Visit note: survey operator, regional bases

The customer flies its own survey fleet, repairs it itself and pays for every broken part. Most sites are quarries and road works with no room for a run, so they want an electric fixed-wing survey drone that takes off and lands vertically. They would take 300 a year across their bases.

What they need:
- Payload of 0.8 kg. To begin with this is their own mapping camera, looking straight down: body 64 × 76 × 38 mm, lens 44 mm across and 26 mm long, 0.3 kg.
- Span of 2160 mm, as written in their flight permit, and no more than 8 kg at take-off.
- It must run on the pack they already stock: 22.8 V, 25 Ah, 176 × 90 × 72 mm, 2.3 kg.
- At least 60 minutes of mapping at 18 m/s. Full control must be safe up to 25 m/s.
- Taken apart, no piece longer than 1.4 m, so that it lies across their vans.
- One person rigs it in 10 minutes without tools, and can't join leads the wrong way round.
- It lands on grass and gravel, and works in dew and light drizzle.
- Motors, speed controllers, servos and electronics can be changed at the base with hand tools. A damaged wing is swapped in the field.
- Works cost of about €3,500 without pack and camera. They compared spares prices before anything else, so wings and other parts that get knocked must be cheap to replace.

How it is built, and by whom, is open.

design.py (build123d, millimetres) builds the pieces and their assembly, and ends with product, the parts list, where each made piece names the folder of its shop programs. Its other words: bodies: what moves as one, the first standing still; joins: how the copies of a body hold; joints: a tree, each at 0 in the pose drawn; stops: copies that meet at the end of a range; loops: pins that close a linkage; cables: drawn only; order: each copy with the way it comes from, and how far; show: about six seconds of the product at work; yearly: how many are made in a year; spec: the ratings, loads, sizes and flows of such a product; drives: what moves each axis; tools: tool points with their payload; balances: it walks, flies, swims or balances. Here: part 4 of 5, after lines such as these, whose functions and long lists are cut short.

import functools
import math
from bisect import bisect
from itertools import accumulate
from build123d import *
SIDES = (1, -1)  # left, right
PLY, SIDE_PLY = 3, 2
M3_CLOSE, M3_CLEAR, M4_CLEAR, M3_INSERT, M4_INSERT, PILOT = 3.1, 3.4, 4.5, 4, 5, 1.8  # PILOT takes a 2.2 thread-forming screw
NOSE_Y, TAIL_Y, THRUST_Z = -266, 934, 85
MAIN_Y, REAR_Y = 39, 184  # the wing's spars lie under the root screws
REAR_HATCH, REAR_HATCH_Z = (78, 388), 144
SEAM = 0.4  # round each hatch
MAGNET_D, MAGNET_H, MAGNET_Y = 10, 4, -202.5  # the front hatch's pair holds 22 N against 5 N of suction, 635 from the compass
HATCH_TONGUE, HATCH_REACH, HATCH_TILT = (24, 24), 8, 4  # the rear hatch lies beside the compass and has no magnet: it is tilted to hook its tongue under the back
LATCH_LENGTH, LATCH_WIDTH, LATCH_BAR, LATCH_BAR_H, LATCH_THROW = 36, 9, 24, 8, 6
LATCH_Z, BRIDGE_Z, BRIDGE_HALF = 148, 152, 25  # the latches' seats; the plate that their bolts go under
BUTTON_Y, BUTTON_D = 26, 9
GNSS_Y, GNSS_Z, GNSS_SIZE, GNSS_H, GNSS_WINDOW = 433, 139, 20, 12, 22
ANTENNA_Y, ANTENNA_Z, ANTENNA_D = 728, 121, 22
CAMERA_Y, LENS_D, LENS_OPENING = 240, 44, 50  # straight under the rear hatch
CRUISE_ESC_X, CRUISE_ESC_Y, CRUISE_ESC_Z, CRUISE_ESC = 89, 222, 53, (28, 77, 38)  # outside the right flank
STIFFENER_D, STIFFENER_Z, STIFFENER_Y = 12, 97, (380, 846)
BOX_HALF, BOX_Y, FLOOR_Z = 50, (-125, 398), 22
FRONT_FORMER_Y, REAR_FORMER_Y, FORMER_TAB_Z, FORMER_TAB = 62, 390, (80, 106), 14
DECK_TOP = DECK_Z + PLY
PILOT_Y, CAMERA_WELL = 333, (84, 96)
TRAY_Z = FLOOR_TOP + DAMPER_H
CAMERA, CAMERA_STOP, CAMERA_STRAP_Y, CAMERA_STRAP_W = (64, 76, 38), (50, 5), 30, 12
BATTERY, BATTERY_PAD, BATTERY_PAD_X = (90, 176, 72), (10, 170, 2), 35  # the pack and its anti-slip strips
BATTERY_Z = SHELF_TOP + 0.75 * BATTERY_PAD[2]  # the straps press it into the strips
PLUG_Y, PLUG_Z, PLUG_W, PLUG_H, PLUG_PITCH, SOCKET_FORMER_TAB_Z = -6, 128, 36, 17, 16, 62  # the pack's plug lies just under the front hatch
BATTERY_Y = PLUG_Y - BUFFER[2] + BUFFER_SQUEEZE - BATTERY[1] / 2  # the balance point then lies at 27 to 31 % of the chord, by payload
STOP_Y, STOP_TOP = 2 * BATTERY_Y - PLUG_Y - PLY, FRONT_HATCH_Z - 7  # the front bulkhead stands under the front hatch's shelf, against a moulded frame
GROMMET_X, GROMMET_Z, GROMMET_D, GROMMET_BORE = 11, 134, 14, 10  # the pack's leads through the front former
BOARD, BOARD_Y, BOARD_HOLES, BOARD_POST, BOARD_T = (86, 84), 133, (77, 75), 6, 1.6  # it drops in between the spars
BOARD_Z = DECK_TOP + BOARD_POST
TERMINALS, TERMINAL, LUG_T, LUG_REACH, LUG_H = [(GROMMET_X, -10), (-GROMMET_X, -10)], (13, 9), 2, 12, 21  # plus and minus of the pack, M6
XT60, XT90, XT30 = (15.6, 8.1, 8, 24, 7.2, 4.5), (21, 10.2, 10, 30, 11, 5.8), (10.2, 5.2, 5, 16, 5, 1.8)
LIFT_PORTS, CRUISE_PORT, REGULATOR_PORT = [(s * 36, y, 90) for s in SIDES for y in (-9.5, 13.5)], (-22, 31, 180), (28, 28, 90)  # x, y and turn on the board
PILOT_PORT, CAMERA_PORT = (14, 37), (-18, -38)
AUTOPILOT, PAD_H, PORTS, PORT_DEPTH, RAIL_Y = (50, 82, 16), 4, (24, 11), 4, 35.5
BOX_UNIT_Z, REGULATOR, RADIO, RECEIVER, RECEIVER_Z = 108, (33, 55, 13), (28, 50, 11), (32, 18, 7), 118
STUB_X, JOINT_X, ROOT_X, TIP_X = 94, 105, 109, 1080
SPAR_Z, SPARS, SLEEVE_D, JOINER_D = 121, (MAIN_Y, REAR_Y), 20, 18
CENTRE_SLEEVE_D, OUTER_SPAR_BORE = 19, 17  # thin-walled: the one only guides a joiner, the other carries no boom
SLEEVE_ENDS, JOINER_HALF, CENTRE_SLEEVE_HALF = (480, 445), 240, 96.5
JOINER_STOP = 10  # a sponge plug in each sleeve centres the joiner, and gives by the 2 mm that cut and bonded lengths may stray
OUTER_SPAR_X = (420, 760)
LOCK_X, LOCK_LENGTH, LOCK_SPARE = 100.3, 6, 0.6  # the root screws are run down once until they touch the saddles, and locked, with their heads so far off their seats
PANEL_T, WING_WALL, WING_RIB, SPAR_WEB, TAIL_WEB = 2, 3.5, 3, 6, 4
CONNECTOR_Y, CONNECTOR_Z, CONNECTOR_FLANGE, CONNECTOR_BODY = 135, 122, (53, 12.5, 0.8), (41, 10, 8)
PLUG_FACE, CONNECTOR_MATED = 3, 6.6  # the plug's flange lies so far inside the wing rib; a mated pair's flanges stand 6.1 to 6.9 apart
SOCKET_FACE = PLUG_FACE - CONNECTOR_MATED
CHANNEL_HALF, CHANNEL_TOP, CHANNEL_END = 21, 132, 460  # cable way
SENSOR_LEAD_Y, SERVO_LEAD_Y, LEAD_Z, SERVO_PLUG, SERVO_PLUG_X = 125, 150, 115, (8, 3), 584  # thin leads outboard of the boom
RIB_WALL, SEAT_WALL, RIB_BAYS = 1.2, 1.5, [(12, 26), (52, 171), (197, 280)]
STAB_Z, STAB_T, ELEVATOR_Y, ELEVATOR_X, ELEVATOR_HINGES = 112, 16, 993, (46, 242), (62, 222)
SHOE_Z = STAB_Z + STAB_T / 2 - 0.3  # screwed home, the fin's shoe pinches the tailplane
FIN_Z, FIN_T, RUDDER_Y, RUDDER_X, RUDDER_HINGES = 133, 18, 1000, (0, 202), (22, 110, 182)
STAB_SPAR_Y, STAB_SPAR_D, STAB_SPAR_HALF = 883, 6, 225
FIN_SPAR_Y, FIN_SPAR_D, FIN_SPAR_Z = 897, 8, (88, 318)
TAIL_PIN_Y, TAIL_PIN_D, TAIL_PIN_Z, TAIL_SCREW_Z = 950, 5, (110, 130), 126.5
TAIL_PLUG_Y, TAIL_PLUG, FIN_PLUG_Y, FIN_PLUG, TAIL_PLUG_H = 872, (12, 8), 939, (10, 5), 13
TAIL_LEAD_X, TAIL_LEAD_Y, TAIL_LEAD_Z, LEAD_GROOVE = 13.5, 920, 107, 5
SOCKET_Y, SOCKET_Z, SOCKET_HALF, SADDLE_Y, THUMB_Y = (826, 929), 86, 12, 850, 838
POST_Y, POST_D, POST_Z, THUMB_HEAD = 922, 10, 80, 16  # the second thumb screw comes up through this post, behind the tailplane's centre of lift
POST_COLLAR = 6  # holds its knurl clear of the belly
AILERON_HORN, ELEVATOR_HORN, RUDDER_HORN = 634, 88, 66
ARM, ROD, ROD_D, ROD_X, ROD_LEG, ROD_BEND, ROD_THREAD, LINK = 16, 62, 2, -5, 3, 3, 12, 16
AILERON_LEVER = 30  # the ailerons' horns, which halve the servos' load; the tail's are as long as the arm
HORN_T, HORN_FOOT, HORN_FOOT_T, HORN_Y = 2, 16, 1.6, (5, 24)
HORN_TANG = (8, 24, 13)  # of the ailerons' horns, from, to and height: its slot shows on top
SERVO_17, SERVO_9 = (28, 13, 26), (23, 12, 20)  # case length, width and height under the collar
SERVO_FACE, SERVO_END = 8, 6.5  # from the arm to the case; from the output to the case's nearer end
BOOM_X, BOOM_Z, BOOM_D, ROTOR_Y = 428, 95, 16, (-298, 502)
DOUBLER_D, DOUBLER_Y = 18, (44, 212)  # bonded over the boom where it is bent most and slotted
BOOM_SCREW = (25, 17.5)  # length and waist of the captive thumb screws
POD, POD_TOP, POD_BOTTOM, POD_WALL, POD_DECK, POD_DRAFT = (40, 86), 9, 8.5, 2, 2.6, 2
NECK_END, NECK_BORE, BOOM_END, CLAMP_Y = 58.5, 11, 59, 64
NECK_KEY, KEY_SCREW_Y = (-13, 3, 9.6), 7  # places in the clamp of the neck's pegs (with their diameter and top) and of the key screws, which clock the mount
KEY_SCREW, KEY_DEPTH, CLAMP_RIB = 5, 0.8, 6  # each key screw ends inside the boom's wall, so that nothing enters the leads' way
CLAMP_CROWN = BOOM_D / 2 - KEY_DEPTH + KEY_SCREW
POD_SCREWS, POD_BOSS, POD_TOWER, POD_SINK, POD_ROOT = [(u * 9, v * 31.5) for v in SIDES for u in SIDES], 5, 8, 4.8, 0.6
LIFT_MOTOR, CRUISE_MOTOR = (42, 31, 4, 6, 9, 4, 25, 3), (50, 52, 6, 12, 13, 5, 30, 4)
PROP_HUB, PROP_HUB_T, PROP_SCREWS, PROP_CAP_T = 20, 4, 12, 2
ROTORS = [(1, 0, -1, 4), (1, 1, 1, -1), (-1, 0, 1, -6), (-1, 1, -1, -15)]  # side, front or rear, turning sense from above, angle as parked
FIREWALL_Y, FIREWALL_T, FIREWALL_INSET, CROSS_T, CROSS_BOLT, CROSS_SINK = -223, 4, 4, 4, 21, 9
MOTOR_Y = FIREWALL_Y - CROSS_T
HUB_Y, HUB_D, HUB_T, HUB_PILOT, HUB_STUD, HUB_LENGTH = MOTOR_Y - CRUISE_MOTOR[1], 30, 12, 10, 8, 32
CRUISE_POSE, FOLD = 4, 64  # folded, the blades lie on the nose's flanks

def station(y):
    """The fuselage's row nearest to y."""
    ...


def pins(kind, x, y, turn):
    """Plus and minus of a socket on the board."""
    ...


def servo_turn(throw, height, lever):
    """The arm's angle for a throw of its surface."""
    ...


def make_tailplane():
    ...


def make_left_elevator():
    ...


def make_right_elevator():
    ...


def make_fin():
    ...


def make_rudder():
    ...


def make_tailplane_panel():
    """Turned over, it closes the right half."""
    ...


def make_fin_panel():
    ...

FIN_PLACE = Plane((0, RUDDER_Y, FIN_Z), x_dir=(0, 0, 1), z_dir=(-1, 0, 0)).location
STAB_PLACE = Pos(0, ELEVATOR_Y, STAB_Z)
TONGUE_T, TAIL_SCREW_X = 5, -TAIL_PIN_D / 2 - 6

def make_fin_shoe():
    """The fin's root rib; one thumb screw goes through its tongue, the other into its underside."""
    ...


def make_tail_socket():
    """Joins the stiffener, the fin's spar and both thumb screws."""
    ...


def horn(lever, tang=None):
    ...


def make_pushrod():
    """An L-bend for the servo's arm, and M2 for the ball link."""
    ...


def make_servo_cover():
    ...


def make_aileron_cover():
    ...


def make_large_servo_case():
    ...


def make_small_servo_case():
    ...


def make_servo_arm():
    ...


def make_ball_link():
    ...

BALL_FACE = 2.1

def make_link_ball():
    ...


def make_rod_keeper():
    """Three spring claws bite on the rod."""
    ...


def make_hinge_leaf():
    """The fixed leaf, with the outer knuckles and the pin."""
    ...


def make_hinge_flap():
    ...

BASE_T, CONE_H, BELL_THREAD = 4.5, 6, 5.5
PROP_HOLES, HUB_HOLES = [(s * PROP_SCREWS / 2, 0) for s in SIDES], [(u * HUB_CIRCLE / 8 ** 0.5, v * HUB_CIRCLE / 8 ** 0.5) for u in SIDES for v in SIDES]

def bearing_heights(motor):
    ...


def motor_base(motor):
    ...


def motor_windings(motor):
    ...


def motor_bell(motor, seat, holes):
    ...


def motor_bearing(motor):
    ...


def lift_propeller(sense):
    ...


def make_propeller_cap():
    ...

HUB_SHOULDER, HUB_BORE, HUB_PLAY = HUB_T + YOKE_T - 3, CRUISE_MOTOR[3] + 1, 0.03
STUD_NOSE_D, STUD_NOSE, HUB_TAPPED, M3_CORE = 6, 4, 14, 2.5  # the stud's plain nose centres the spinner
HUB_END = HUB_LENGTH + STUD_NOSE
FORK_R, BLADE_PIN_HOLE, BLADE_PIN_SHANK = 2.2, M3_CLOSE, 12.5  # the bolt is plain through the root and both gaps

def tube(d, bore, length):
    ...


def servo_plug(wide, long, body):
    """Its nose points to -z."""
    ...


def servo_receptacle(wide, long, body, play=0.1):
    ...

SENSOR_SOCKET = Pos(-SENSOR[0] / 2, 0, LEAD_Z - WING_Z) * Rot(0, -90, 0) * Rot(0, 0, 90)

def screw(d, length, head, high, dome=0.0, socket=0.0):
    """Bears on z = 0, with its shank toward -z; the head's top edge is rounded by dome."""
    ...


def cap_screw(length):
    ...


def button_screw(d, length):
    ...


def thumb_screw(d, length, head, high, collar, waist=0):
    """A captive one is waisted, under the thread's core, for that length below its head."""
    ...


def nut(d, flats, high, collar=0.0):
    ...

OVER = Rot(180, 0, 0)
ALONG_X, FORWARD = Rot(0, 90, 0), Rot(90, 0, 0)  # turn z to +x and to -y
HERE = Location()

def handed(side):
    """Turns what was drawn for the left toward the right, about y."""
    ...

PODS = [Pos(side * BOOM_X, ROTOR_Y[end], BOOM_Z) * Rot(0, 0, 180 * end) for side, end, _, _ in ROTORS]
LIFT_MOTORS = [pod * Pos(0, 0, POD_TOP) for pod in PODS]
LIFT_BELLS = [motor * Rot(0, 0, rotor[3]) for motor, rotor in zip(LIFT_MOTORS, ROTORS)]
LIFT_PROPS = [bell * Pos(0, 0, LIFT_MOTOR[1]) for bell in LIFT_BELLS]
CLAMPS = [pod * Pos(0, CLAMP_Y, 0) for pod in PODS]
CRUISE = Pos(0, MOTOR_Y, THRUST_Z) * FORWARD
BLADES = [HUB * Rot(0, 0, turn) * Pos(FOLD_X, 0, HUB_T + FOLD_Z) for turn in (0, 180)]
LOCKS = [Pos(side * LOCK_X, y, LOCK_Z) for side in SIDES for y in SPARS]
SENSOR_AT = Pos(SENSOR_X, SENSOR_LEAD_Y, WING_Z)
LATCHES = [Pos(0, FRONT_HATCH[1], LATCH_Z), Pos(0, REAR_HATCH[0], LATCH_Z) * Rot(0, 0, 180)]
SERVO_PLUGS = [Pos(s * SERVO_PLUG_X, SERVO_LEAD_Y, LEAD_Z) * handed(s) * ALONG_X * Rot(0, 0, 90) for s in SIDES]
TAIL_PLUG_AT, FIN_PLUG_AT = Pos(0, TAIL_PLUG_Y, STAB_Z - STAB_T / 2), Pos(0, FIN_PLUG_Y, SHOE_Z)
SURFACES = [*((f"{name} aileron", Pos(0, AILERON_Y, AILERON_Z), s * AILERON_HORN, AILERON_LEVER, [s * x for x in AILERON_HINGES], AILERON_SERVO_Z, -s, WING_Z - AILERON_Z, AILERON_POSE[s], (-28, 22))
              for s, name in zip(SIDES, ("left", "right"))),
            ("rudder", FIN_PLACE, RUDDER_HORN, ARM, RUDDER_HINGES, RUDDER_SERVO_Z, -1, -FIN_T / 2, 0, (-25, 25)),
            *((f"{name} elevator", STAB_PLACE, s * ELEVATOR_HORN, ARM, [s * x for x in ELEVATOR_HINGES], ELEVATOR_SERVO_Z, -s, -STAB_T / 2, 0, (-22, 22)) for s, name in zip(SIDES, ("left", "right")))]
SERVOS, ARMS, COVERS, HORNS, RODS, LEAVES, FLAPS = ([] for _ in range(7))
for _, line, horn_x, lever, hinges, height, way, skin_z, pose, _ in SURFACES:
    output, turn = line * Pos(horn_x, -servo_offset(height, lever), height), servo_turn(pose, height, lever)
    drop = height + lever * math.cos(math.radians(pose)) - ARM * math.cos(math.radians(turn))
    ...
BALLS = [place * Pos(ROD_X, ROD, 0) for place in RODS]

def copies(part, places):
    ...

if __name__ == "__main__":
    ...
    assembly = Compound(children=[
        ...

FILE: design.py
        *copies(cap_screw(KEY_SCREW), [at * handed(way) * Pos(0, KEY_SCREW_Y, CLAMP_CROWN) for at in CLAMPS for way in SIDES]),  # Key screw
        *copies(motor_base(LIFT_MOTOR), LIFT_MOTORS),  # Lift motor base
        *copies(motor_windings(LIFT_MOTOR), LIFT_MOTORS),  # Lift motor windings
        *copies(motor_bearing(LIFT_MOTOR), [at * Pos(0, 0, z) for at in LIFT_MOTORS for z in bearing_heights(LIFT_MOTOR)]),  # Lift motor bearing
        *copies(motor_bell(LIFT_MOTOR, PROP_HUB, PROP_HOLES), LIFT_BELLS),  # Lift motor bell
        *copies(button_screw(3, 6), [at * Rot(0, 0, 45 + 90 * k) * Pos(LIFT_MOTOR[6] / 2, 0, -POD_DECK) * OVER for at in LIFT_MOTORS for k in range(4)]),  # Lift motor screw
        *copies(lift_propeller(1), [at for at, rotor in zip(LIFT_PROPS, ROTORS) if rotor[2] > 0]),  # Anticlockwise propeller
        *copies(lift_propeller(-1), [at for at, rotor in zip(LIFT_PROPS, ROTORS) if rotor[2] < 0]),  # Clockwise propeller
        *copies(make_propeller_cap(), [at * Pos(0, 0, PROP_HUB_T) for at in LIFT_PROPS]),  # Propeller cap
        *copies(cap_screw(10), [at * Pos(s * PROP_SCREWS / 2, 0, PROP_HUB_T + PROP_CAP_T) for at in LIFT_PROPS for s in SIDES]),  # Propeller screw

        HERE * make_tail_socket(),  # Tail socket-1
        TAIL_PLUG_AT * servo_receptacle(*TAIL_PLUG, STAB_Z - STAB_T / 2 - SOCKET_Z - SEAT_WALL),  # Tail receptacle-1
        TAIL_PLUG_AT * servo_plug(*TAIL_PLUG, TAIL_PLUG_H),  # Tail plug-1
        FIN_PLUG_AT * servo_receptacle(*FIN_PLUG, TAIL_PLUG_H + 2),  # Fin receptacle-1
        FIN_PLUG_AT * servo_plug(*FIN_PLUG, TAIL_PLUG_H),  # Fin plug-1
        STAB_PLACE * make_tailplane(),  # Tailplane-1
        *copies(make_tailplane_panel(), [STAB_PLACE * Pos(0, 0, PANEL_T * (s < 0) - STAB_T / 2) * handed(s) for s in SIDES]),  # Tailplane panel
        Pos(-STAB_SPAR_HALF, STAB_SPAR_Y, STAB_Z) * ALONG_X * tube(STAB_SPAR_D, STAB_SPAR_D - 2, 2 * STAB_SPAR_HALF),  # Tailplane spar-1
        STAB_PLACE * make_left_elevator(),  # Left elevator-1
        STAB_PLACE * make_right_elevator(),  # Right elevator-1
        FIN_PLACE * make_fin(),  # Fin-1
        FIN_PLACE * make_rudder(),  # Rudder-1
        FIN_PLACE * Pos(0, 0, -FIN_T / 2) * make_fin_panel(),  # Fin panel-1
        Pos(0, FIN_SPAR_Y, FIN_SPAR_Z[0]) * tube(FIN_SPAR_D, FIN_SPAR_D - 2, FIN_SPAR_Z[1] - FIN_SPAR_Z[0]),  # Fin spar-1
        HERE * make_fin_shoe(),  # Fin shoe-1
        Pos(0, TAIL_PIN_Y, TAIL_PIN_Z[0]) * tube(TAIL_PIN_D, 0, TAIL_PIN_Z[1] - TAIL_PIN_Z[0]),  # Tail pin-1
        *copies(tube(M4_INSERT, 4, -4), [*LOCKS, Pos(TAIL_SCREW_X + LOCK_SPARE, TAIL_PIN_Y, TAIL_SCREW_Z) * Rot(0, -90, 0)]),  # Short insert
        Pos(TAIL_SCREW_X, TAIL_PIN_Y, TAIL_SCREW_Z) * Rot(0, -90, 0) * button_screw(4, 6),  # Tail pin screw-1
        Pos(0, THUMB_Y, SHOE_Z + TONGUE_T) * thumb_screw(4, 10, THUMB_HEAD, 3.5, 0),  # Tail thumb screw-1
        Pos(0, POST_Y, POST_Z) * OVER * thumb_screw(4, 45, THUMB_HEAD, 3.5, POST_COLLAR),  # Post thumb screw-1

        *copies(make_large_servo_case(), SERVOS[:3]),  # Large servo
        *copies(make_servo_arm(), ARMS[:3]),  # Large servo arm
        *copies(make_small_servo_case(), SERVOS[3:]),  # Small servo
        *copies(make_servo_arm(), ARMS[3:]),  # Small servo arm
        *copies(servo_plug(*SERVO_PLUG, 8), SERVO_PLUGS),  # Servo plug
        *copies(servo_receptacle(*SERVO_PLUG, 11, -0.01), SERVO_PLUGS),  # Servo receptacle
        *copies(make_aileron_cover(), COVERS[:2]),  # Aileron cover
        *copies(make_servo_cover(), COVERS[2:]),  # Servo cover
        *copies(horn(AILERON_LEVER, HORN_TANG), HORNS[:2]),  # Aileron horn
        *copies(horn(ARM), HORNS[2:]),  # Horn
        *copies(make_pushrod(), RODS),  # Pushrod
        *copies(make_rod_keeper(), [at * Pos(HORN_T / 2 + 0.1, 0, 0) for at in RODS]),  # Rod keeper
        *copies(make_ball_link(), BALLS),  # Ball link
        *copies(make_link_ball(), BALLS),  # Link ball
        *copies(screw(2, 10, 4, 1.6, 0.7), [at * Pos(-BALL_FACE, 0, 0) * Rot(0, -90, 0) for at in BALLS]),  # Link screw
        *copies(nut(2, 4, 1.6), [at * Pos(HORN_T / 2 - ROD_X, 0, 0) * ALONG_X for at in BALLS]),  # Link nut
        *copies(nut(2, 4, 1.6), [at * Pos(0, -LINK, 0) * FORWARD for at in BALLS]),  # Rod nut
        *copies(make_hinge_leaf(), LEAVES),  # Hinge leaf
        *copies(make_hinge_flap(), FLAPS),  # Hinge flap
    ])


# ======== Product ========

def made(name, material, finish):
    return {name: {"folder": name.lower().replace(" ", "_"), "material": material, "finish": finish}}


def bought(name, what, material, finish, grams, **more):
    return {name: {"bought": what, "material": material, "finish": finish, "grams": grams, **more}}


def standard(name, size, finish="blackened steel"):
    return {name: {"bought": size, "finish": finish}}


def carbon(name, d, bore, length, work=""):
    return bought(name, f"carbon fibre tube {d} x {bore}, {length:g} long{work}", "carbon fibre", "black plastic", round(1.55e-3 * math.pi / 4 * (d * d - bore * bore) * length))


def thread(d, start, end, male=False):
    return {"male": male, "d": d, "pitch": {2: 0.4, 3: 0.5, 4: 0.7, 6: 1, 8: 1.25}[d], "from": list(start), "to": list(end)}


def base_threads(motor):
    r = motor[6] / 2 * math.sqrt(0.5)
    return [thread(motor[7], (u * r, v * r, 0), (u * r, v * r, BASE_T)) for u in SIDES for v in SIDES]


def bell_threads(motor, holes):
    return [thread(3, (x, y, motor[1]), (x, y, motor[1] - BELL_THREAD)) for x, y in holes]


def of(name, *numbers):
    return [f"{name}-{n}" for n in numbers]


def nth(name, k, each):
    """The copies of a piece that belong to the k-th of several like assemblies."""
    return of(name, *range(k * each + 1, (k + 1) * each + 1))


def spot(place, x=0, y=0, z=0):
    return [round(v, 3) for v in (place * Pos(x, y, z)).position]


def aim(place, x=0, y=0, z=0):
    return [round(v, 4) for v in (place * Pos(x, y, z)).position - place.position]


def put(names, way, travel):
    return {"put": [names] if isinstance(names, str) else names, "from": list(way), "travel": travel}


UP, DOWN, LEFT, RIGHT, AHEAD, AFT = (0, 0, 1), (0, 0, -1), (1, 0, 0), (-1, 0, 0), (0, -1, 0), (0, 1, 0)
WHITE, GREY, BLACK = "#ececf0 plastic", "#8d8f94 plastic", "black plastic"
LIFT_UNIT = "brushless outrunner motor, can 42 x 31, 440 KV, 24 V 40 A"
CRUISE_UNIT = "brushless outrunner motor, can 50 x 52, 400 KV, 24 V 80 A"
LARGE_SERVO, SMALL_SERVO = "hobby servo 17 g, metal gears, 5.3 V, 0.35 N m", "hobby servo 9 g, metal gears, 5.3 V, 0.2 N m"
TOGGLE_UNIT, LATCH_UNIT, HINGE_UNIT, LINK_UNIT = "toggle latch 30 x 12, sprung wire bail, stainless, 150 N", "sliding hatch latch 36 mm, spring loaded", "pinned nylon hinge 16 x 28", "ball link M2"
PACK_CONTACTS, ROOT_SOCKET_UNIT = "keyed, two 10 mm contacts, 180 A, 300 A peak", "D-sub socket 9W4, 4 x 40 A, with float bushes"

pieces = {}
for entry in (
        *(made(name, "foam", WHITE) for name in ("Left shell", "Right shell", "Front hatch", "Rear hatch", "Left wing", "Right wing", "Wing panel", "Left aileron", "Right aileron", "Aileron panel",
                                                 "Tailplane", "Tailplane panel", "Left elevator", "Right elevator", "Fin", "Fin panel", "Rudder")),
        *(made(name, "plywood", "plywood") for name in ("Box side", "Box floor", "Battery floor", "Battery stop", "Socket former", "Front former", "Rear former", "Avionics deck", "Camera tray", "Camera stop", "Bridge plate", "Hatch tongue", "Firewall")),
        *(made(name, "PA12", GREY) for name in ("Left fuselage rib", "Right fuselage rib", "Left wing rib", "Right wing rib", "Fin shoe", "Tail socket", "Left pylon", "Right pylon")),
        *(made(name, "PA12", BLACK) for name in ("Left cradle", "Right cradle", "Slot liner")), *(made(name, "aluminium 6063-T6", "grey anodised") for name in ("Mount clamp", "Tapped clamp")),
        made("Belly skin", "PVC", "#e3d59c plastic"), made("Nose ring", "ABS", BLACK), made("Mount top", "PA6-GF30", BLACK), made("Mount bottom", "PA6-GF30", BLACK),
        *(made(f"{name} cover", "ASA", WHITE) for name in ("Servo", "Aileron", "Sensor")), *(made(name, "stainless spring steel 301", "stainless steel") for name in ("Pushrod", "Wing spring")), made("Power board", "FR4", "green"),
        *(made(name, "aluminium 6061-T6", "black anodised") for name in ("Cross mount", "Yoke")), *(made(name, "aluminium 6061-T6", "polished aluminium") for name in ("Propeller hub", "Spinner")),

        carbon("Stiffener", STIFFENER_D, STIFFENER_D - 2, STIFFENER_Y[1] - STIFFENER_Y[0]), carbon("Boom", BOOM_D, BOOM_D - 2, ROTOR_Y[1] - ROTOR_Y[0] - 2 * BOOM_END, ", slotted and cross-drilled by its maker"),
        carbon("Boom doubler", DOUBLER_D, BOOM_D, DOUBLER_Y[1] - DOUBLER_Y[0], ", slotted by its maker"),
        carbon("Tailplane spar", STAB_SPAR_D, STAB_SPAR_D - 2, 2 * STAB_SPAR_HALF), carbon("Fin spar", FIN_SPAR_D, FIN_SPAR_D - 2, FIN_SPAR_Z[1] - FIN_SPAR_Z[0]),
        *(part for name, end in zip(("Main", "Rear"), SLEEVE_ENDS) for part in (
            carbon(f"{name} centre sleeve", CENTRE_SLEEVE_D, JOINER_D, 2 * CENTRE_SLEEVE_HALF), carbon(f"{name} sleeve", SLEEVE_D, JOINER_D, end - JOINT_X), carbon(f"{name} joiner", JOINER_D, JOINER_D - 2, 2 * JOINER_HALF))),
        carbon("Outer spar", JOINER_D, OUTER_SPAR_BORE, OUTER_SPAR_X[1] - OUTER_SPAR_X[0]),
        *(bought(f"{name} joiner stop", f"sponge rubber cord {JOINER_D}, {JOINER_STOP} long", "EPDM foam", "black rubber", 0.6) for name in ("Main", "Rear")),
        *(bought(f"{name} edge tape", "self-adhesive edge protection tape 20 x 0.4, polyurethane", "TPU", BLACK, 7) for name in ("Left", "Right")),

        bought("Lift motor base", LIFT_UNIT, "aluminium", "black anodised", 18, threads=base_threads(LIFT_MOTOR)), bought("Lift motor windings", LIFT_UNIT, "copper on silicon steel", "copper", 84),
        bought("Lift motor bearing", LIFT_UNIT, "steel", "steel", 1),
        bought("Lift motor bell", LIFT_UNIT, "aluminium and steel", "black anodised", 56, threads=bell_threads(LIFT_MOTOR, PROP_HOLES)),
        bought("Cruise motor base", CRUISE_UNIT, "aluminium", "black anodised", 32, threads=base_threads(CRUISE_MOTOR)), bought("Cruise motor windings", CRUISE_UNIT, "copper on silicon steel", "copper", 162),
        bought("Cruise motor bearing", CRUISE_UNIT, "steel", "steel", 3), bought("Cruise motor bell", CRUISE_UNIT, "aluminium and steel", "black anodised", 110, threads=bell_threads(CRUISE_MOTOR, HUB_HOLES)),
        # diagonal rotors share a hand
        *(bought(f"{sense} propeller", f"carbon propeller 15 x 5.5, {sense.lower()}", "carbon fibre", "#1c1c1e plastic", 21) for sense in ("Anticlockwise", "Clockwise")),
        bought("Propeller cap", "propeller clamping plate 20 x 2, holes 12", "aluminium", "black anodised", 1.5),
        bought("Cruise blade", "folding propeller blade 14 x 9, root 8, pin 3", "carbon fibre", "#15181e plastic", 14),
        bought("Blade pin", f"folding-blade bolt M3 x 20, shank plain for {BLADE_PIN_SHANK}, class 12.9", "alloy steel", "blackened steel", 1.5, threads=[thread(3, (0, 0, -BLADE_PIN_SHANK), (0, 0, -20), True)]),
        bought("Lift controller", "brushless speed controller 6S 40 A, CAN bus", "aluminium and FR4", "black anodised", 26), bought("Cruise controller", "brushless speed controller 6S 120 A with brake, angle input and propeller parking", "aluminium and FR4", "black anodised", 120),
        bought("Large servo", LARGE_SERVO, "PA6-GF30", BLACK, 16), bought("Large servo arm", LARGE_SERVO, "acetal", "white plastic", 1),
        bought("Small servo", SMALL_SERVO, "PA6-GF30", BLACK, 8), bought("Small servo arm", SMALL_SERVO, "acetal", "white plastic", 1),
        bought("Ball link", LINK_UNIT, "PA6", BLACK, 0.3, threads=[thread(2, (0, -LINK, 0), (0, 2 - LINK / 2, 0))]), bought("Link ball", LINK_UNIT, "brass", "brass", 0.4),
        *(bought(name, f"nylon control horn, hole {lever} from the hinge line", "PA6", WHITE, grams) for name, lever, grams in (("Horn", ARM, 1), ("Aileron horn", AILERON_LEVER, 1.8))),
        bought("Rod keeper", "push-on retaining clip for a 2 mm rod, 6 x 0.2", "spring steel", "zinc steel", 0.04, flexible=True), bought("Hinge leaf", HINGE_UNIT, "PA6", "#c8c8cc plastic", 0.3), bought("Hinge flap", HINGE_UNIT, "PA6", "#c8c8cc plastic", 0.2),
        bought("Wing latch", TOGGLE_UNIT, "stainless steel", "stainless steel", 1.5), bought("Wing latch lever", TOGGLE_UNIT, "stainless steel", "stainless steel", 1.8),
        bought("Wing latch bail", TOGGLE_UNIT, "stainless steel", "stainless steel", 0.5, flexible=True), bought("Wing catch", "catch plate for toggle latch 30, stainless", "stainless steel", "stainless steel", 0.8),
        bought("Hatch latch", LATCH_UNIT, "PA6", "#c8c8cc plastic", 2), bought("Hatch bolt", LATCH_UNIT, "steel and PA6", GREY, 1.6),

        bought("Battery", "lithium pack 6S 22.8 V 25 Ah with 250 A fuse, protection board and thermistor", "lithium polymer", "#2c3f66 plastic", 2300),
        bought("Battery pad", "self-adhesive anti-slip sponge rubber strip 10 x 2, 170 long", "EPDM foam", "black rubber", 0.6), bought("Battery strap", "hook-and-loop strap 20 x 400", "fabric", "black fabric", 5),
        bought("Battery buffer", "self-adhesive sponge rubber strip 20 x 8, 56 long", "EPDM foam", "black rubber", 1.6),
        bought("Battery plug", f"anti-spark plug, {PACK_CONTACTS}", "PA6 and brass", BLACK, 24), bought("Battery socket", f"panel socket, {PACK_CONTACTS}", "PA6 and brass", BLACK, 26),
        bought("Pack terminal", "board terminal M6, 25 pins, 250 A", "brass", "tin", 11, threads=[thread(6, (0, 0, TERMINAL[1]), (0, 0, 0.5))]), bought("Pack lug", "tubular cable lug 16 mm2, M6, bent 90 degrees", "copper", "tin", 7),
        *(bought(f"{name} {half}", f"{kind} {half}, keyed, {amps} A", "PA6 and brass", "#e6b800 plastic", grams)
          for name, kind, amps, grams in (("Lift", "XT60", 60, 3.4), ("Cruise", "XT90", 90, 7.5), ("Regulator", "XT30", 30, 1)) for half in ("socket", "plug")),
        *(bought(f"{name} fuse", f"surface-mount fuse {amps} A, 60 V", "ceramic and copper", WHITE, 1) for name, amps in (("Lift", 60), ("Cruise", 100))),
        bought("Grommet", "rubber grommet for a 14 mm hole, 14 x 10, 3 mm panel", "rubber", "black rubber", 1, flexible=True),
        bought("Root socket", ROOT_SOCKET_UNIT, "PBT and brass", "tin", 12), bought("Float bush", ROOT_SOCKET_UNIT, "brass", "tin", 0.15), bought("Root plug", "D-sub plug 9W4, 4 x 40 A", "PBT and brass", "tin", 12),
        bought("Boom socket", "blade connector socket, polarised, 4 x 40 A and 2 signals", "PA6 and brass", "#e6b800 plastic", 9), bought("Boom plug", "blade connector plug, polarised, 4 x 40 A and 2 signals", "PA6 and brass", "#e6b800 plastic", 8),
        *(bought(f"{name} {half}", f"servo connector {half}, keyed, {count} pins", "PA6 and brass", BLACK, grams) for name, count, grams in (("Tail", 6, 1.5), ("Fin", 3, 0.8), ("Servo", 3, 0.4)) for half in ("receptacle", "plug")),
        bought("Autopilot", "autopilot 5 V 2.5 W with gyros, accelerometers and barometer, 14 outputs", "ABS and FR4", "#303236 plastic", 38), bought("Damping pad", "self-adhesive damping foam 4 mm", "foam", "#404040 plastic", 2),
        bought("Servo regulator", "switching regulator 24 V to 5.3 V 10 A", "aluminium and FR4", "blue anodised", 30), bought("Link radio", "telemetry radio 915 MHz, 5 V 1 W", "ABS and FR4", "#303236 plastic", 15),
        bought("Receiver", "radio control receiver 2.4 GHz, 5 V", "ABS and FR4", "#d0a020 plastic", 7), bought("Satellite receiver", "GNSS receiver 20 x 20 with compass and patch antenna, 5 V", "ceramic and FR4", "#55575c plastic", 8),
        bought("Link antenna", "puck antenna 915 MHz", "ABS", BLACK, 5), bought("Arming button", "lit arming push button 8 mm, 5 V", "PA6", GREY, 2),
        bought("Camera", "mapping camera 24 MP with lens, 8 V 5 W", "aluminium", "black anodised", 300), bought("Camera strap", "hook-and-loop strap 12 x 250", "fabric", "black fabric", 2),
        bought("Camera damper", "silicone damping ball 11 x 10", "silicone", "#3b78c4 rubber", 1),
        bought("Pitot", "pitot-static tube 4 mm", "aluminium", "aluminium", 3), bought("Airspeed sensor", "differential pressure sensor 1 kPa, 5 V, CAN bus", "FR4", "green plastic", 4),
        bought("Angle sensor", "magnetic angle sensor board 16, with plug-in lead", "FR4", "green plastic", 1), bought("Angle magnet", "diametric magnet 6 x 2.5", "neodymium", "nickel", 0.5),
        bought("Sensor plug", "connector plug, keyed, 4 pins", "PA6 and brass", BLACK, 0.4),
        bought("Board spacer", "male-female hexagon standoff M3 x 6 + 6, 5.5 across flats, brass", "brass", "brass", 1.4,
               threads=[thread(3, (0, 0, -0.75), (0, 0, -6), True), thread(3, (0, 0, BOARD_POST), (0, 0, BOARD_POST - 4.5))]),
        bought("Boom thumb screw", "captive knurled thumb screw M3 x 25, waisted, with collar and locking patch, head 12 x 7.5", "stainless steel", "blackened steel", 4,
               threads=[thread(3, (0, 0, -BOOM_SCREW[1]), (0, 0, -BOOM_SCREW[0]), True)]),
        *(bought(name, f"knurled thumb screw M4 x {length}, {form}, with locking patch", "aluminium", "black anodised", grams, threads=[thread(4, (0, 0, 0), (0, 0, -length), True)])
          for name, length, form, grams in (("Tail thumb screw", 10, "low, head 16 x 3.5", 2.2), ("Post thumb screw", 45, "with collar, head 16 x 9.5", 4.1))),

        # every screw in a metal thread that has no lock nut or locking patch takes medium thread locker
        standard("Magnet", f"MAGNET {MAGNET_D}x{MAGNET_H}", "nickel"), standard("Insert", "INSERT M4x6", "brass"), standard("Mount foot", "FOOT 14x4", "black rubber"), standard("Tail pin", "ISO2338 5x20", "stainless steel"),
        standard("Drive pin", "ISO2338 3x20", "stainless steel"), standard("Short insert", "INSERT M4x4", "brass"), standard("Pylon insert", "INSERT M3x6", "brass"), standard("Keeper insert", "INSERT M3x4", "brass"),
        standard("Root screw", "ISO7380 M4x6"), standard("Tail pin screw", "ISO7380 M4x6"), standard("Terminal screw", "ISO7380 M6x10", "stainless steel"),
        standard("Lift motor screw", "ISO7380 M3x6"), standard("Propeller screw", "ISO4762 M3x10"), standard("Cruise motor screw", "ISO10642 M4x8"), standard("Hub screw", "ISO4762 M3x12"),
        *(standard(name, f"ISO4762 M3x{length}", "stainless steel") for name, length in (("Board screw", 5), ("Firewall screw", 14), ("Clamp screw", 10), ("Key screw", KEY_SCREW), ("Spinner screw", 16))),
        standard("Firewall nut", "ISO10511 M3", "stainless steel"), standard("Board nut", "ISO4032 M3", "stainless steel"), standard("Firewall washer", "ISO7089 M3", "stainless steel"),
        standard("Blade nut", "ISO10511 M3"), standard("Yoke nut", "ISO7040 M8", "stainless steel"),
        standard("Boom washer", "DIN137 M3"),  # its wave follows the nylon as that cools and creeps
        *(standard(name, "TAPPING 2.2x6.5", "stainless steel") for name in ("Latch screw", "Catch screw", "Mount screw", "Socket screw")), standard("Plug screw", "TAPPING 2.9x6.5", "stainless steel"),
        standard("Link screw", "ISO7045 M2x10", "stainless steel"), *(standard(name, "ISO4032 M2", "stainless steel") for name in ("Link nut", "Rod nut"))):
    pieces.update(entry)
pieces["Propeller hub"]["threads"] = [thread(8, (0, 0, HUB_LENGTH), (0, 0, HUB_SHOULDER + 2), True), thread(3, (0, 0, HUB_END), (0, 0, HUB_END - HUB_TAPPED))]

bodies, joints, loops, drives, stops, joins = {"airframe": []}, [], [], [], [], []


def glue(base, *names):
    joins.extend([name, base, "glue"] for name in names)


# ---- Lift rotors and their mounts
ROTOR_NAMES = [f"{'left' if side > 0 else 'right'} {('front', 'rear')[end]} rotor" for side, end, _, _ in ROTORS]
mount_steps, propeller_steps = [], []
for k, (name, pod, (_, _, sense, _)) in enumerate(zip(ROTOR_NAMES, PODS, ROTORS)):
    n, propeller = k + 1, f"{'Anticlockwise' if sense > 0 else 'Clockwise'} propeller-{sum(r[2] == sense for r in ROTORS[:k + 1])}"
    bodies[name] = [f"Lift motor bell-{n}", propeller, f"Propeller cap-{n}", *nth("Propeller screw", k, 2)]
    joints.append({"name": name, "type": "hinge", "on": "airframe", "moves": name, "at": spot(pod, z=POD_TOP + LIFT_MOTOR[1] / 2), "axis": [0, 0, sense]})
    drives.append({"joint": name, "by": [f"Lift motor base-{n}", f"Lift motor bell-{n}"], "rated": 0.45, "peak": 0.87, "speed": 10560 * 6, "brake": False})
    glue(f"Mount bottom-{n}", f"Lift controller-{n}", f"Mount foot-{n}")  # self-adhesive
    joins += [[f"{half} clamp-{n}", f"Boom-{k // 2 + 1}", "clamp"] for half in ("Mount", "Tapped")]
    mount_steps.append({"group": f"mount {n}", "steps": [
        {"put": [f"Mount top-{n}"]}, put([f"Lift motor base-{n}", f"Lift motor windings-{n}", *nth("Lift motor bearing", k, 2), f"Lift motor bell-{n}"], UP, 50), put(nth("Lift motor screw", k, 4), DOWN, 30),
        {"group": f"tray {n}", "steps": [{"put": [f"Mount bottom-{n}"]}, put(f"Lift controller-{n}", UP, 20), put(f"Mount foot-{n}", DOWN, 10)]}, put(f"@tray {n}", DOWN, 20), put(nth("Mount screw", k, len(POD_SCREWS)), DOWN, 25)]})
    propeller_steps += [put(propeller, UP, 20), put(f"Propeller cap-{n}", UP, 15), put(nth("Propeller screw", k, 2), UP, 20)]

# ---- Cruise propeller
bodies["cruise propeller"] = ["Cruise motor bell-1", "Angle magnet-1", "Propeller hub-1", *of("Hub screw", 1, 2, 3, 4), *of("Drive pin", 1, 2), "Yoke-1", "Yoke nut-1", "Spinner-1", "Spinner screw-1", *of("Blade pin", 1, 2), *of("Blade nut", 1, 2)]
joints.append({"name": "cruise propeller", "type": "hinge", "on": "airframe", "moves": "cruise propeller", "at": spot(CRUISE, z=CRUISE_MOTOR[1] / 2), "axis": list(AFT)})
drives.append({"joint": "cruise propeller", "by": ["Cruise motor base-1", "Cruise motor bell-1"], "rated": 1.0, "peak": 1.9, "speed": 9600 * 6, "brake": False})
for n, at in enumerate(BLADES, 1):
    bodies[f"blade {n}"] = [f"Cruise blade-{n}"]
    joints.append({"name": f"blade {n} fold", "type": "hinge", "on": "cruise propeller", "moves": f"blade {n}", "at": spot(at), "axis": aim(at, y=1), "range": [0, FOLD], "holds_by": "load"})
    stops.append({"joint": f"blade {n} fold", "at": 0, "between": [f"Cruise blade-{n}", "Yoke-1"]})

# ---- Control surfaces
surface_steps, first = [], 1
for k, (name, line, horn_x, lever, hinges, height, way, _, pose, throws) in enumerate(SURFACES):
    n, surface = k + 1, name.capitalize() + "-1"
    fixed = ("Left wing-1", "Right wing-1", "Fin-1", "Tailplane-1", "Tailplane-1")[k]
    servo, arm = (f"Large servo-{n}", f"Large servo arm-{n}") if k < 3 else (f"Small servo-{n - 3}", f"Small servo arm-{n - 3}")
    lever_copy, cover = (f"Aileron horn-{n}", f"Aileron cover-{n}") if k < 2 else (f"Horn-{n - 2}", f"Servo cover-{n - 2}")
    travel = [round(servo_turn(throw, height, lever) - servo_turn(pose, height, lever), 1) for throw in throws]
    numbers, first = range(first, first + len(hinges)), first + len(hinges)
    axis, out, aside, hinge_side = aim(line, x=1), aim(line, z=-1), aim(line, x=-way), aim(line, z=1 if "elevator" in name else -1)
    panel = [f"Aileron panel-{n}"] * (k < 2)
    bodies[name] = [surface, *panel, lever_copy, f"Link ball-{n}", f"Link screw-{n}", f"Link nut-{n}", *of("Hinge flap", *numbers)]
    bodies[f"{name} arm"], bodies[f"{name} rod"] = [arm], [f"Pushrod-{n}", f"Ball link-{n}", f"Rod nut-{n}", f"Rod keeper-{n}"]
    joints += [{"name": f"{name} servo", "type": "hinge", "on": "airframe", "moves": f"{name} arm", "at": spot(SERVOS[k], SERVO_FACE), "axis": axis, "range": travel},
               {"name": f"{name} rod", "type": "hinge", "on": f"{name} arm", "moves": f"{name} rod", "at": spot(RODS[k]), "axis": axis},
               {"name": name, "type": "hinge", "on": "airframe", "moves": name, "at": spot(line, hinges[0]), "axis": axis}]
    loops.append({"between": [f"{name} rod", name], "at": spot(BALLS[k]), "axis": axis, "type": "ball"})
    drives.append({"joint": f"{name} servo", "by": [servo, arm], "rated": 0.12 if k < 3 else 0.07, "peak": 0.35 if k < 3 else 0.2, "speed": 430 if k < 3 else 500, "brake": False})
    glue(fixed, servo, *of("Hinge leaf", *numbers))  # the servo in hot melt, which lets go with alcohol
    glue(cover, ("Wing panel-1", "Wing panel-2", "Fin panel-1", "Tailplane panel-1", "Tailplane panel-2")[k], servo)  # transfer tape over its whole face; it peels off
    glue(surface, *panel, lever_copy, *of("Hinge flap", *numbers))
    joins.append([f"Rod keeper-{n}", f"Pushrod-{n}", "clamp"])
    surface_steps.append([
        {"group": name, "steps": [{"put": [surface]}, *(put(sheet, out, 10) for sheet in panel), *(put([f"Hinge leaf-{i}", f"Hinge flap-{i}"], hinge_side, 20) for i in numbers), put(lever_copy, out, 20)]}, put(f"@{name}", hinge_side, 40),
        put([servo, arm], out, 30),
        *[{"group": f"{name} plug", "steps": [{"put": [f"Servo receptacle-{n}"]}, put(f"Servo plug-{n}", aside, 10)]}, put(f"@{name} plug", out, 15)] * (k < 2), put(cover, out, 25),
        {"group": f"{name} rod", "steps": [{"put": [f"Pushrod-{n}"]}, put(f"Rod nut-{n}", aim(RODS[k], y=1), 15), put([f"Ball link-{n}", f"Link ball-{n}"], aim(RODS[k], y=1), 20)]}, put(f"@{name} rod", aside, 15),
        put(f"Rod keeper-{n}", aim(line, x=way), 10), put(f"Link screw-{n}", aside, 15), put(f"Link nut-{n}", aim(line, x=way), 8)])
pieces["Pushrod"]["threads"] = [thread(2, (ROD_X, ROD - LINK / 2, 0), (ROD_X, ROD - LINK / 2 - ROD_THREAD, 0), True)]

# ---- Wings and booms
wing_steps = []
for k, (s, name) in enumerate(zip(SIDES, ("Left", "Right"))):
    n, outward, inward, wing_copy, rib = k + 1, (s, 0, 0), (-s, 0, 0), f"{name} wing-1", f"{name} wing rib-1"
    pylon_copy, cradle_copy = f"{name} pylon-1", f"{name} cradle-1"
    glue(wing_copy, f"Wing panel-{n}", f"{name} edge tape-1", rib, f"Main sleeve-{n}", f"Rear sleeve-{n}", f"Outer spar-{n}")
    glue(rib, f"Main sleeve-{n}", f"Rear sleeve-{n}")
    glue(f"Wing panel-{n}", f"Sensor cover-{n}")  # transfer tape; it peels off
    glue(f"Main sleeve-{n}", pylon_copy, f"Main joiner stop-{n}", f"Outer spar-{n}")
    glue(f"Rear sleeve-{n}", pylon_copy, f"Rear joiner stop-{n}")
    glue(pylon_copy, f"Boom socket-{n}", f"Wing panel-{n}")
    glue(wing_copy, f"Servo receptacle-{n}")  # a dab of hot melt
    glue(f"Boom doubler-{n}", f"Boom-{n}", cradle_copy)
    glue(cradle_copy, f"Slot liner-{n}", f"Boom plug-{n}")
    glue(f"{name} fuselage rib-1", f"{name} shell-1", "Main centre sleeve-1", "Rear centre sleeve-1")
    glue(f"{name} shell-1", f"Box side-{n}", "Socket former-1", "Firewall-1", "Bridge plate-1", "Stiffener-1", "Tail socket-1", "Belly skin-1", "Nose ring-1", "Battery floor-1", "Battery stop-1",
         "Main centre sleeve-1", "Rear centre sleeve-1")
    glue(f"Box side-{n}", "Box floor-1", "Socket former-1", "Front former-1", "Rear former-1", "Avionics deck-1", "Battery floor-1", "Main centre sleeve-1", "Rear centre sleeve-1")
    joins.append([f"Servo plug-{n}", f"Servo receptacle-{n}", "press"])  # held by its sprung contacts
    for base, inserts in ((f"{name} fuselage rib-1", nth("Short insert", k, 2)), (pylon_copy, nth("Pylon insert", k, 4)), (cradle_copy, nth("Keeper insert", k, 4))):
        joins += [[insert, base, "press"] for insert in inserts]  # knurled and heat-set
    wing_steps += [
        {"group": f"{name} wing", "steps": [
            {"put": [wing_copy]}, {"put": [f"{name} edge tape-1"], "in_place": "wound"},  # pressed round the edge from a roll
            {"group": f"{name} spars", "steps": [
                {"put": [pylon_copy]}, put(nth("Pylon insert", k, 4), DOWN, 10), put(f"Boom socket-{n}", inward, 20), put([f"Main sleeve-{n}", f"Rear sleeve-{n}"], inward, 80),
                put([f"Main joiner stop-{n}", f"Rear joiner stop-{n}"], outward, 250), put(f"Outer spar-{n}", outward, 80)]}, put(f"@{name} spars", DOWN, 40),
            {"group": f"{name} wing rib", "steps": [{"put": [rib]}, put(f"Root plug-{n}", inward, 25), put(nth("Plug screw", k, 2), inward, 20)]}, put(f"@{name} wing rib", inward, 40),
            put(f"Wing panel-{n}", DOWN, 40),
            {"group": f"{name} sensor cover", "steps": [{"put": [f"Sensor cover-{n}"]}, *[put("Airspeed sensor-1", UP, 20), put("Sensor plug-1", inward, 10)] * (s > 0)]}, put(f"@{name} sensor cover", DOWN, 20),
            *[put("Pitot-1", DOWN, 20)] * (s > 0), *surface_steps[k]]},
        put(f"@{name} wing", outward, JOINER_HALF),
        # spring and latch stay screwed to the wing and are opened to free it; here they go on shut and have no joint
        put(f"Wing spring-{n}", UP, 20),
        {"put": [f"Wing latch-{n}", f"Wing latch lever-{n}", f"Wing latch bail-{n}"], "path": [[-s * 1.7, 0, 0], [0, 0, 20]]}, put(nth("Latch screw", k, 2), UP, 15),
        {"group": f"{name} boom", "steps": [
            {"put": [f"Boom-{n}"]}, put(f"Boom doubler-{n}", AFT, 420), {"group": f"{name} cradle", "steps": [{"put": [cradle_copy]}, put(nth("Keeper insert", k, 4), DOWN, 10)]},
            put(f"@{name} cradle", AFT, 420), put(f"Slot liner-{n}", UP, 20), put(f"Boom plug-{n}", UP, 25),
            *(step for m in (2 * k, 2 * k + 1) for step in (
                put(f"Tapped clamp-{m + 1}", DOWN, 20), mount_steps[m], put(f"@mount {m + 1}", UP, 40), put(f"Mount clamp-{m + 1}", UP, 20),
                put(f"Key screw-{2 * m + 1}", UP, 15), put(f"Key screw-{2 * m + 2}", DOWN, 15), put(nth("Clamp screw", m, 4), UP, 20)))]},
        put(f"@{name} boom", DOWN, 40), put(nth("Boom washer", k, 4), DOWN, 10), put(nth("Boom thumb screw", k, 4), DOWN, 30)]

glue("Left shell-1", "Right shell-1", "Satellite receiver-1", "Link antenna-1", "Magnet-1")
glue("Right shell-1", "Cruise controller-1")  # this and the other electronic units sit on foam tape, which peels off
glue("Front hatch-1", "Magnet-2", "Hatch latch-1")
glue("Rear hatch-1", "Hatch tongue-1", "Hatch latch-2")
glue("Left wing-1", "Pitot-1")
glue("Cross mount-1", "Angle sensor-1")
glue("Cruise motor bell-1", "Angle magnet-1")
glue("Sensor cover-1", "Airspeed sensor-1")
glue("Battery floor-1", "Battery stop-1", "Socket former-1", *of("Battery pad", 1, 2))
glue("Battery stop-1", *of("Battery buffer", 1, 2))
glue("Camera tray-1", *of("Camera stop", 1, 2))
glue("Socket former-1", "Battery socket-1", *of("Battery buffer", 3, 4))
glue("Rear former-1", "Receiver-1", "Stiffener-1")
glue("Box side-1", "Servo regulator-1")
glue("Box side-2", "Link radio-1")
glue("Damping pad-1", "Autopilot-1", "Avionics deck-1")
glue("Bridge plate-1", "Arming button-1")
glue("Tail socket-1", "Stiffener-1", "Tail receptacle-1")
glue("Tailplane-1", "Tailplane spar-1", *of("Tailplane panel", 1, 2), "Tail plug-1", "Fin receptacle-1")
glue("Fin-1", "Fin spar-1", "Fin panel-1", "Fin shoe-1")
glue("Fin shoe-1", "Fin spar-1", "Fin plug-1")
BOARD_FUSES = [*of("Lift fuse", 1, 2, 3, 4), "Cruise fuse-1"]
BOARD_SOCKETS, BOARD_PLUGS = ([*of(f"Lift {half}", 1, 2, 3, 4), f"Cruise {half}-1", f"Regulator {half}-1"] for half in ("socket", "plug"))
joins += [["Magnet-1", "Magnet-2", "magnet"], *([pin, "Propeller hub-1", "press"] for pin in of("Drive pin", 1, 2)),
          ["Insert-1", "Tail socket-1", "press"], ["Insert-2", "Fin shoe-1", "press"], ["Short insert-5", "Fin shoe-1", "press"],  # knurled and heat-set
          ["Battery plug-1", "Battery socket-1", "press"], ["Sensor plug-1", "Airspeed sensor-1", "press"], *([plug, socket, "press"] for plug, socket in zip(BOARD_PLUGS, BOARD_SOCKETS)),  # held by their sprung contacts
          *([part, "Power board-1", "solder"] for part in (*BOARD_SOCKETS, *BOARD_FUSES, *of("Pack terminal", 1, 2))),
          *([f"{name} strap-{n}", f"{name}-1", "tie"] for name in ("Battery", "Camera") for n in (1, 2))]

for n, (name, at) in enumerate(zip(("front", "rear"), LATCHES), 1):
    bodies[f"{name} hatch bolt"] = [f"Hatch bolt-{n}"]
    joints.append({"name": f"{name} hatch bolt", "type": "slide", "on": "airframe", "moves": f"{name} hatch bolt", "at": spot(at, 0, -10, 2.5), "axis": aim(at, y=-1), "range": [0, LATCH_THROW],
                   "holds_by": [f"Hatch latch-{n}", f"Hatch bolt-{n}"]})

order = [
    {"put": ["Right shell-1"]},
    {"group": "box", "steps": [
        {"put": ["Box side-2"]},
        {"group": "floor", "steps": [{"put": ["Box floor-1"]}, put(of("Camera damper", 1, 2, 3, 4), UP, 20), put("Camera tray-1", UP, 15), put(of("Camera stop", 1, 2), UP, 10)]}, put("@floor", LEFT, 20),
        {"group": "battery floor", "steps": [{"put": ["Battery floor-1"]}, put(["Battery stop-1", *of("Battery pad", 1, 2)], UP, 10), put(of("Battery buffer", 1, 2), AFT, 10)]},
        put("@battery floor", LEFT, 110),
        {"group": "avionics deck", "steps": [{"put": ["Avionics deck-1"]}, put(of("Board spacer", 1, 2, 3, 4), UP, 10), put(of("Board nut", 1, 2, 3, 4), DOWN, 12)]}, put("@avionics deck", LEFT, 110),
        {"group": "socket former", "steps": [{"put": ["Socket former-1"]}, put(["Battery socket-1", *of("Battery buffer", 3, 4)], AHEAD, 20)]}, put("@socket former", LEFT, 110),
        {"group": "front former", "steps": [{"put": ["Front former-1"]}, put(of("Grommet", 1, 2), UP, 25)]}, put("@front former", LEFT, 110),
        put("Rear former-1", LEFT, 110), put("Box side-1", LEFT, 20), put("Stiffener-1", AFT, 20), put("Tail socket-1", AFT, 30), put(["Insert-1", "Tail receptacle-1"], UP, 25)]},
    put("@box", LEFT, 120),
    {"group": "firewall", "steps": [
        {"put": ["Firewall-1"]}, put("Cross mount-1", AHEAD, 10), put("Angle sensor-1", AFT, 10), put(of("Firewall washer", 1, 2, 3, 4), AFT, 10), put(of("Firewall screw", 1, 2, 3, 4), AFT, 20), put(of("Firewall nut", 1, 2, 3, 4), AHEAD, 10)]},
    put("@firewall", LEFT, 80), put(["Bridge plate-1", "Magnet-1"], LEFT, 40), put("Left shell-1", LEFT, 110),
    put(["Main centre sleeve-1", "Rear centre sleeve-1"], LEFT, 200), put("Belly skin-1", DOWN, 45), put("Nose ring-1", AHEAD, 45),

    # what may need changing goes into the closed fuselage, through the nose and the hatches
    {"group": "cruise motor", "steps": [
        {"put": ["Angle magnet-1"]}, put(["Cruise motor base-1", "Cruise motor windings-1", *of("Cruise motor bearing", 1, 2), "Cruise motor bell-1"], AHEAD, 20)]},
    put("@cruise motor", AHEAD, 50), put(of("Cruise motor screw", 1, 2, 3, 4), AFT, 20),
    {"group": "power board", "steps": [{"put": ["Power board-1"]}, put([*BOARD_SOCKETS, *BOARD_FUSES, *of("Pack terminal", 1, 2)], UP, 10)]},
    {"put": ["@power board"], "path": [[0, 0, 4], [0, -3, 0], [0, 0, 90]]}, put(of("Board screw", 1, 2, 3, 4), UP, 90),
    put([*BOARD_PLUGS, *of("Pack lug", 1, 2)], UP, 80), put(of("Terminal screw", 1, 2), UP, 85),
    {"put": ["Receiver-1"], "path": [[0, -25, 0], [0, 0, 60]]}, put("Damping pad-1", UP, 95), {"put": ["Autopilot-1"], "path": [[0, 0, 2], [0, -8, 0], [0, 0, 90]]},
    put(["Servo regulator-1", "Link radio-1", "Arming button-1", "Satellite receiver-1", "Link antenna-1"], UP, 75), put("Cruise controller-1", RIGHT, 20),
    put("Camera-1", UP, 150), {"put": of("Camera strap", 1, 2), "in_place": "threaded"},
    *(step for k, (s, name) in enumerate(zip(SIDES, ("Left", "Right"))) for step in (
        {"group": f"{name} root", "steps": [
            {"put": [f"{name} fuselage rib-1"]}, put([f"Root socket-{k + 1}", *nth("Float bush", k, 2)], (s, 0, 0), 20), put(nth("Socket screw", k, 2), (s, 0, 0), 20),
            put([*nth("Short insert", k, 2), f"Wing catch-{k + 1}"], UP, 15), put(nth("Catch screw", k, 2), UP, 15)]},
        put(f"@{name} root", (s, 0, 0), 20))),
    put(["Main joiner-1", "Rear joiner-1"], LEFT, JOINER_HALF + ROOT_X + 10), put(of("Root screw", 1, 2, 3, 4), UP, 20),
    *wing_steps,
    {"group": "tailplane", "steps": [{"put": ["Tailplane-1"]}, put("Tailplane spar-1", DOWN, 20), put(of("Tailplane panel", 1, 2), DOWN, 10), put("Tail plug-1", DOWN, 25), put("Fin receptacle-1", UP, 20), *surface_steps[3], *surface_steps[4]]}, put("@tailplane", UP, 40),
    {"group": "fin", "steps": [
        {"put": ["Fin-1"]}, put("Fin spar-1", LEFT, 20), put("Fin panel-1", LEFT, 15), *surface_steps[2],
        {"group": "fin shoe", "steps": [{"put": ["Fin shoe-1"]}, put(["Tail pin-1", "Insert-2"], DOWN, 20), put("Fin plug-1", UP, 25), put("Short insert-5", RIGHT, 10), put("Tail pin screw-1", RIGHT, 12)]},
        put("@fin shoe", DOWN, 60)]},
    put("@fin", UP, 50), put("Tail thumb screw-1", UP, 20), put("Post thumb screw-1", DOWN, 50),
    put("Propeller hub-1", AHEAD, 25), put(of("Hub screw", 1, 2, 3, 4), AHEAD, 35), put(of("Drive pin", 1, 2), AHEAD, 25),
    {"group": "folding propeller", "steps": [{"put": ["Yoke-1"]}, *(step for n, at in enumerate(BLADES, 1) for step in (
        put(f"Cruise blade-{n}", aim(at, x=1), 20), put(f"Blade pin-{n}", aim(at, y=-1), 25), put(f"Blade nut-{n}", aim(at, y=1), 10)))]},
    put("@folding propeller", AHEAD, 25), put("Yoke nut-1", AHEAD, 15), put("Spinner-1", AHEAD, 25), put("Spinner screw-1", AHEAD, 35),
    *propeller_steps,
    put("Battery-1", UP, 130), {"put": of("Battery strap", 1, 2), "in_place": "threaded"}, {"put": ["Battery plug-1"], "path": [[0, -25, 0], [0, 0, 45]]},
    {"group": "front hatch", "steps": [{"put": ["Front hatch-1"]}, put("Magnet-2", DOWN, 10)]}, put("@front hatch", UP, 50),
    {"group": "rear hatch", "steps": [{"put": ["Rear hatch-1"]}, put("Hatch tongue-1", DOWN, 10)]},
    {"put": ["@rear hatch"], "turn": {"at": [0, REAR_HATCH[1] - SEAM, round(station(REAR_HATCH[1])[4], 1)], "axis": list(RIGHT), "angle": HATCH_TILT}, "path": [[0, -HATCH_REACH - 2, 1], [0, 0, 40]]},
    # each latch is bonded into its hatch first, and its bolt drawn back to shut it; here it slides home last
    *({"put": [f"Hatch latch-{n}", f"Hatch bolt-{n}"], "path": [aim(at, y=-LATCH_THROW), [0, 0, 20]]} for n, at in enumerate(LATCHES, 1)),
]


def cable(d, colour, *corners):
    """Straight runs between corners, each rounded to more than three diameters."""
    points = [Vector(corner) for corner in corners]
    ways = [(b - a).normalized() for a, b in zip(points, points[1:])]
    through = [(points[0], ways[0])]
    for corner, before, after in zip(points[1:], ways, ways[1:]):
        reach = 3.1 * d * math.tan(math.radians(before.get_angle(after)) / 2)
        through += [(corner - before * reach, before), (corner + after * reach, after)]
    through.append((points[-1], ways[-1]))
    return {"d": d, "finish": f"{colour} rubber", "through": [["airframe", [round(v, 2) for v in at], [round(v, 3) for v in way]] for at, way in through]}


def pad(x, y, z=0):
    return x, BOARD_Y + y, BOARD_Z + BOARD_T + z


def port(side, row, rise, aside=0):
    """Down from the height rise into one of the autopilot's sockets."""
    x, y = side * (PORTS[0] / 2 + aside), PILOT_Y + (row - 2.5) * PORTS[1]
    return (x, y, rise), (x, y, DECK_TOP + PAD_H + AUTOPILOT[2] - PORT_DEPTH)


# Supply rails
#   22.8 V   six-cell pack, through its 250 A fuse, the anti-spark plug (180 A, 300 A peak), two M6 terminals and the board's shunts; 6 AWG
#            55 A in hover, 110 A in transition, 240 A with all five motors at their peak
#            each motor's branch has its own fuse on the board, 60 A for lift and 100 A for cruise
#   5.3 V    servo regulator, 10 A, from the board through a 5 A fuse and an XT30: the autopilot's servo rail, and through it the five servos and the airspeed sensor
#   5.2 V    the board's first converter, 2 A, behind a 2 A fuse: autopilot, receivers, radio and button
#   8 V      the board's second converter, 1 A, behind a 2 A fuse: camera
# Drivers and inputs
#   lift motors      a 40 A controller in each mount; 14 AWG from an XT60 on the board through root and boom connectors (40 A a contact); commands on the autopilot's CAN bus
#   cruise motor     120 A controller on the right flank, with electric brake; 12 AWG from an XT90 on the board, three phases through the firewall; output 1
#   ailerons         outputs 2 and 3 in the wing looms, with a plug under each servo's cover
#   tail             elevators and rudder, outputs 4 to 6 in the tail loom inside the stiffener; one plug mates under the tailplane, one under the fin
#   root connector   four power contacts, and five small ones: CAN high and low, aileron signal, 5.3 V, ground
#   polarity         from front to rear, the power contacts of the root and boom connectors are minus and plus of the front motor, then minus and plus of the rear one
#   sensors          current and voltage in the board's lead; airspeed on the left wing's CAN bus, with a plug under its cover; satellite receiver and compass on their own lead
#   stop             the arming button and the receiver's cut switch take the commands off all five controllers; the pack's plug cuts the supply
#   The motors are commutated without sensors, and have no brakes or fans. Only the cruise motor has an angle sensor, by which its controller parks the blades level. No lead crosses the camera's way up to its hatch.
#   A loom is drawn as one cable, and without its ties and the bullet plugs in each motor's phases
POLES, THIN, OVER_SPAR = ("red", "black"), 1.3, SPAR_Z + SLEEVE_D / 2 + 6
SOCKET_BACK, PLUG_BACK = (JOINT_X + face + way * (CONNECTOR_FLANGE[2] + CONNECTOR_BODY[2]) for face, way in ((SOCKET_FACE, -1), (PLUG_FACE, 1)))
cables = []
for colour, (x, y), s in zip(POLES, TERMINALS, SIDES):
    pin_x, start = s * PLUG_PITCH / 2, BATTERY_Y - BATTERY[1] / 2 + 18
    cables += [cable(8, colour, (pin_x, start, BATTERY_Z + BATTERY[2]), (s * 28, start + 26, PLUG_Z), (pin_x, PLUG_Y - 46, PLUG_Z), (pin_x, PLUG_Y - 20, PLUG_Z)),
               cable(8, colour, (pin_x, PLUG_Y + 14, PLUG_Z), (pin_x, 16, PLUG_Z), (x, MAIN_Y - 9, OVER_SPAR), (x, MAIN_Y + 6, OVER_SPAR), (x, 55, GROMMET_Z),
                     (x, BOARD_Y + y - LUG_REACH, GROMMET_Z), pad(x, y - LUG_REACH, TERMINAL[1] + LUG_H))]
for colour, (x, y), (out_y, z), esc_y in zip(POLES, pins(XT90, *CRUISE_PORT), ((155, CONNECTOR_Z), (158, CONNECTOR_Z + 6)), (222, 230)):
    cables.append(cable(4.5, colour, pad(x, y, XT90[3]), (x, BOARD_Y + y, z), (-68, out_y, z), (-68, esc_y, 59), (-CRUISE_ESC_X, esc_y, 59)))
for step in (-5, 0, 5):  # the cruise motor's phases
    low, high = 59 + step, THRUST_Z + step
    cables.append(cable(4, "blue", (-CRUISE_ESC_X, 208, low), (-59, 208, low), (-59, -130, low), (-51, STOP_Y - 2, high), (-21, -213, high), (-21, MOTOR_Y, high)))
# the angle sensor's lead runs above the phases
cables.append(cable(THIN, "grey", (0, FIREWALL_Y + BOARD_T, THRUST_Z), (0, -209, THRUST_Z), (-20, -207, 93.5), (-51, STOP_Y - 2, 93.5), (-59, -130, 67.3), (-59, 203, 67.3), (-CRUISE_ESC_X, 203, 67.3)))
for colour, (x, y), z in zip(POLES, pins(XT30, *REGULATOR_PORT), (99.5, 107)):
    cables.append(cable(2, colour, pad(x, y, XT30[3]), (x, BOARD_Y + y, z), (42, 195, z), (42, PILOT_Y - REGULATOR[1] / 2, z)))
CAMERA_TOP = TRAY_Z + PLY + CAMERA[2]
cables += [
    cable(1.5, "white", (-CRUISE_ESC_X, 243, 59), (-60, 243, 59), (-60, 268, 112), (-30, 296, 112), *port(-1, 0, 112)),
    cable(2.5, "black", pad(*PILOT_PORT, 4), pad(*PILOT_PORT, 17.4), (38, 192, 94), (38, 284, 94), *port(1, 0, 94)),
    cable(2.5, "red", (BOX_HALF - REGULATOR[2], PILOT_Y - PORTS[1] / 2, BOX_UNIT_Z), *port(1, 2, BOX_UNIT_Z)),
    cable(1.5, "grey", (15, CAMERA_Y + 10, CAMERA_TOP), (15, CAMERA_Y + 10, 113), *port(1, 3, 113, -4)),
    cable(1.5, "red", pad(*CAMERA_PORT, 4), pad(*CAMERA_PORT, 18.4), (-45, 106, 95), (-45, 200, 95), (-15, CAMERA_Y - 10, 95), (-15, CAMERA_Y - 10, CAMERA_TOP)),
    cable(2.5, "black", (0, GNSS_Y - GNSS_SIZE / 2, GNSS_Z + 3), (0, 408, GNSS_Z + 3), (30, 404, 114), (30, 372, 114), *port(1, 4, 114, 4)),
    cable(1.5, "grey", (PORTS[0] / 2, REAR_FORMER_Y - RECEIVER[2], RECEIVER_Z), *port(1, 5, RECEIVER_Z)),
    cable(1.5, "grey", (0, BUTTON_Y, BRIDGE_Z + PLY - 10), (0, BUTTON_Y, 140), (-44, 12, 140), (-44, 290, 131), *port(-1, 2, 125)),
    cable(2, "grey", (RADIO[2] - BOX_HALF, PILOT_Y + PORTS[1] / 2, BOX_UNIT_Z), *port(-1, 3, BOX_UNIT_Z)),
    cable(2, "black", (-44, PILOT_Y + RADIO[1] / 2, 111), (-44, 368, 111), (-30, 382, 111), (-30, 420, 111), (0, ANTENNA_Y - 40, 109), (0, ANTENNA_Y, 109), (0, ANTENNA_Y, ANTENNA_Z)),
    cable(3, "black", (0, PILOT_Y + RAIL_Y, DECK_TOP + PAD_H + AUTOPILOT[2] - PORT_DEPTH), (0, PILOT_Y + RAIL_Y, STIFFENER_Z), (0, TAIL_PLUG_Y - TAIL_PLUG[1] / 2, STIFFENER_Z)),
    cable(THIN, "brown", *((x, y, TAIL_LEAD_Z) for x, y in ((TAIL_PLUG[0] / 2, TAIL_PLUG_Y + 1), (TAIL_LEAD_X - 1, TAIL_PLUG_Y + 1), (TAIL_LEAD_X - 1, FIN_PLUG_Y), (FIN_PLUG[0] / 2, FIN_PLUG_Y)))),
    cable(THIN, "brown", (0, FIN_PLUG_Y, SHOE_Z + TAIL_PLUG_H), (0, FIN_PLUG_Y, FIN_Z + RUDDER_HORN - SERVO_FACE - SERVO_17[2])),
    cable(THIN, "grey", (PLUG_BACK, CONNECTOR_Y - 3, CONNECTOR_Z), (BOOM_X - 40, CONNECTOR_Y - 3, CHANNEL_TOP - 2), (BOOM_X + 17, CONNECTOR_Y - 3, CHANNEL_TOP - 2), (500, SENSOR_LEAD_Y, LEAD_Z),
          *((x, SENSOR_LEAD_Y + slack, LEAD_Z) for x, slack in ((812, 0), (822, 40), (858, 40), (868, 0))), spot(SENSOR_AT * SENSOR_SOCKET, z=8))]
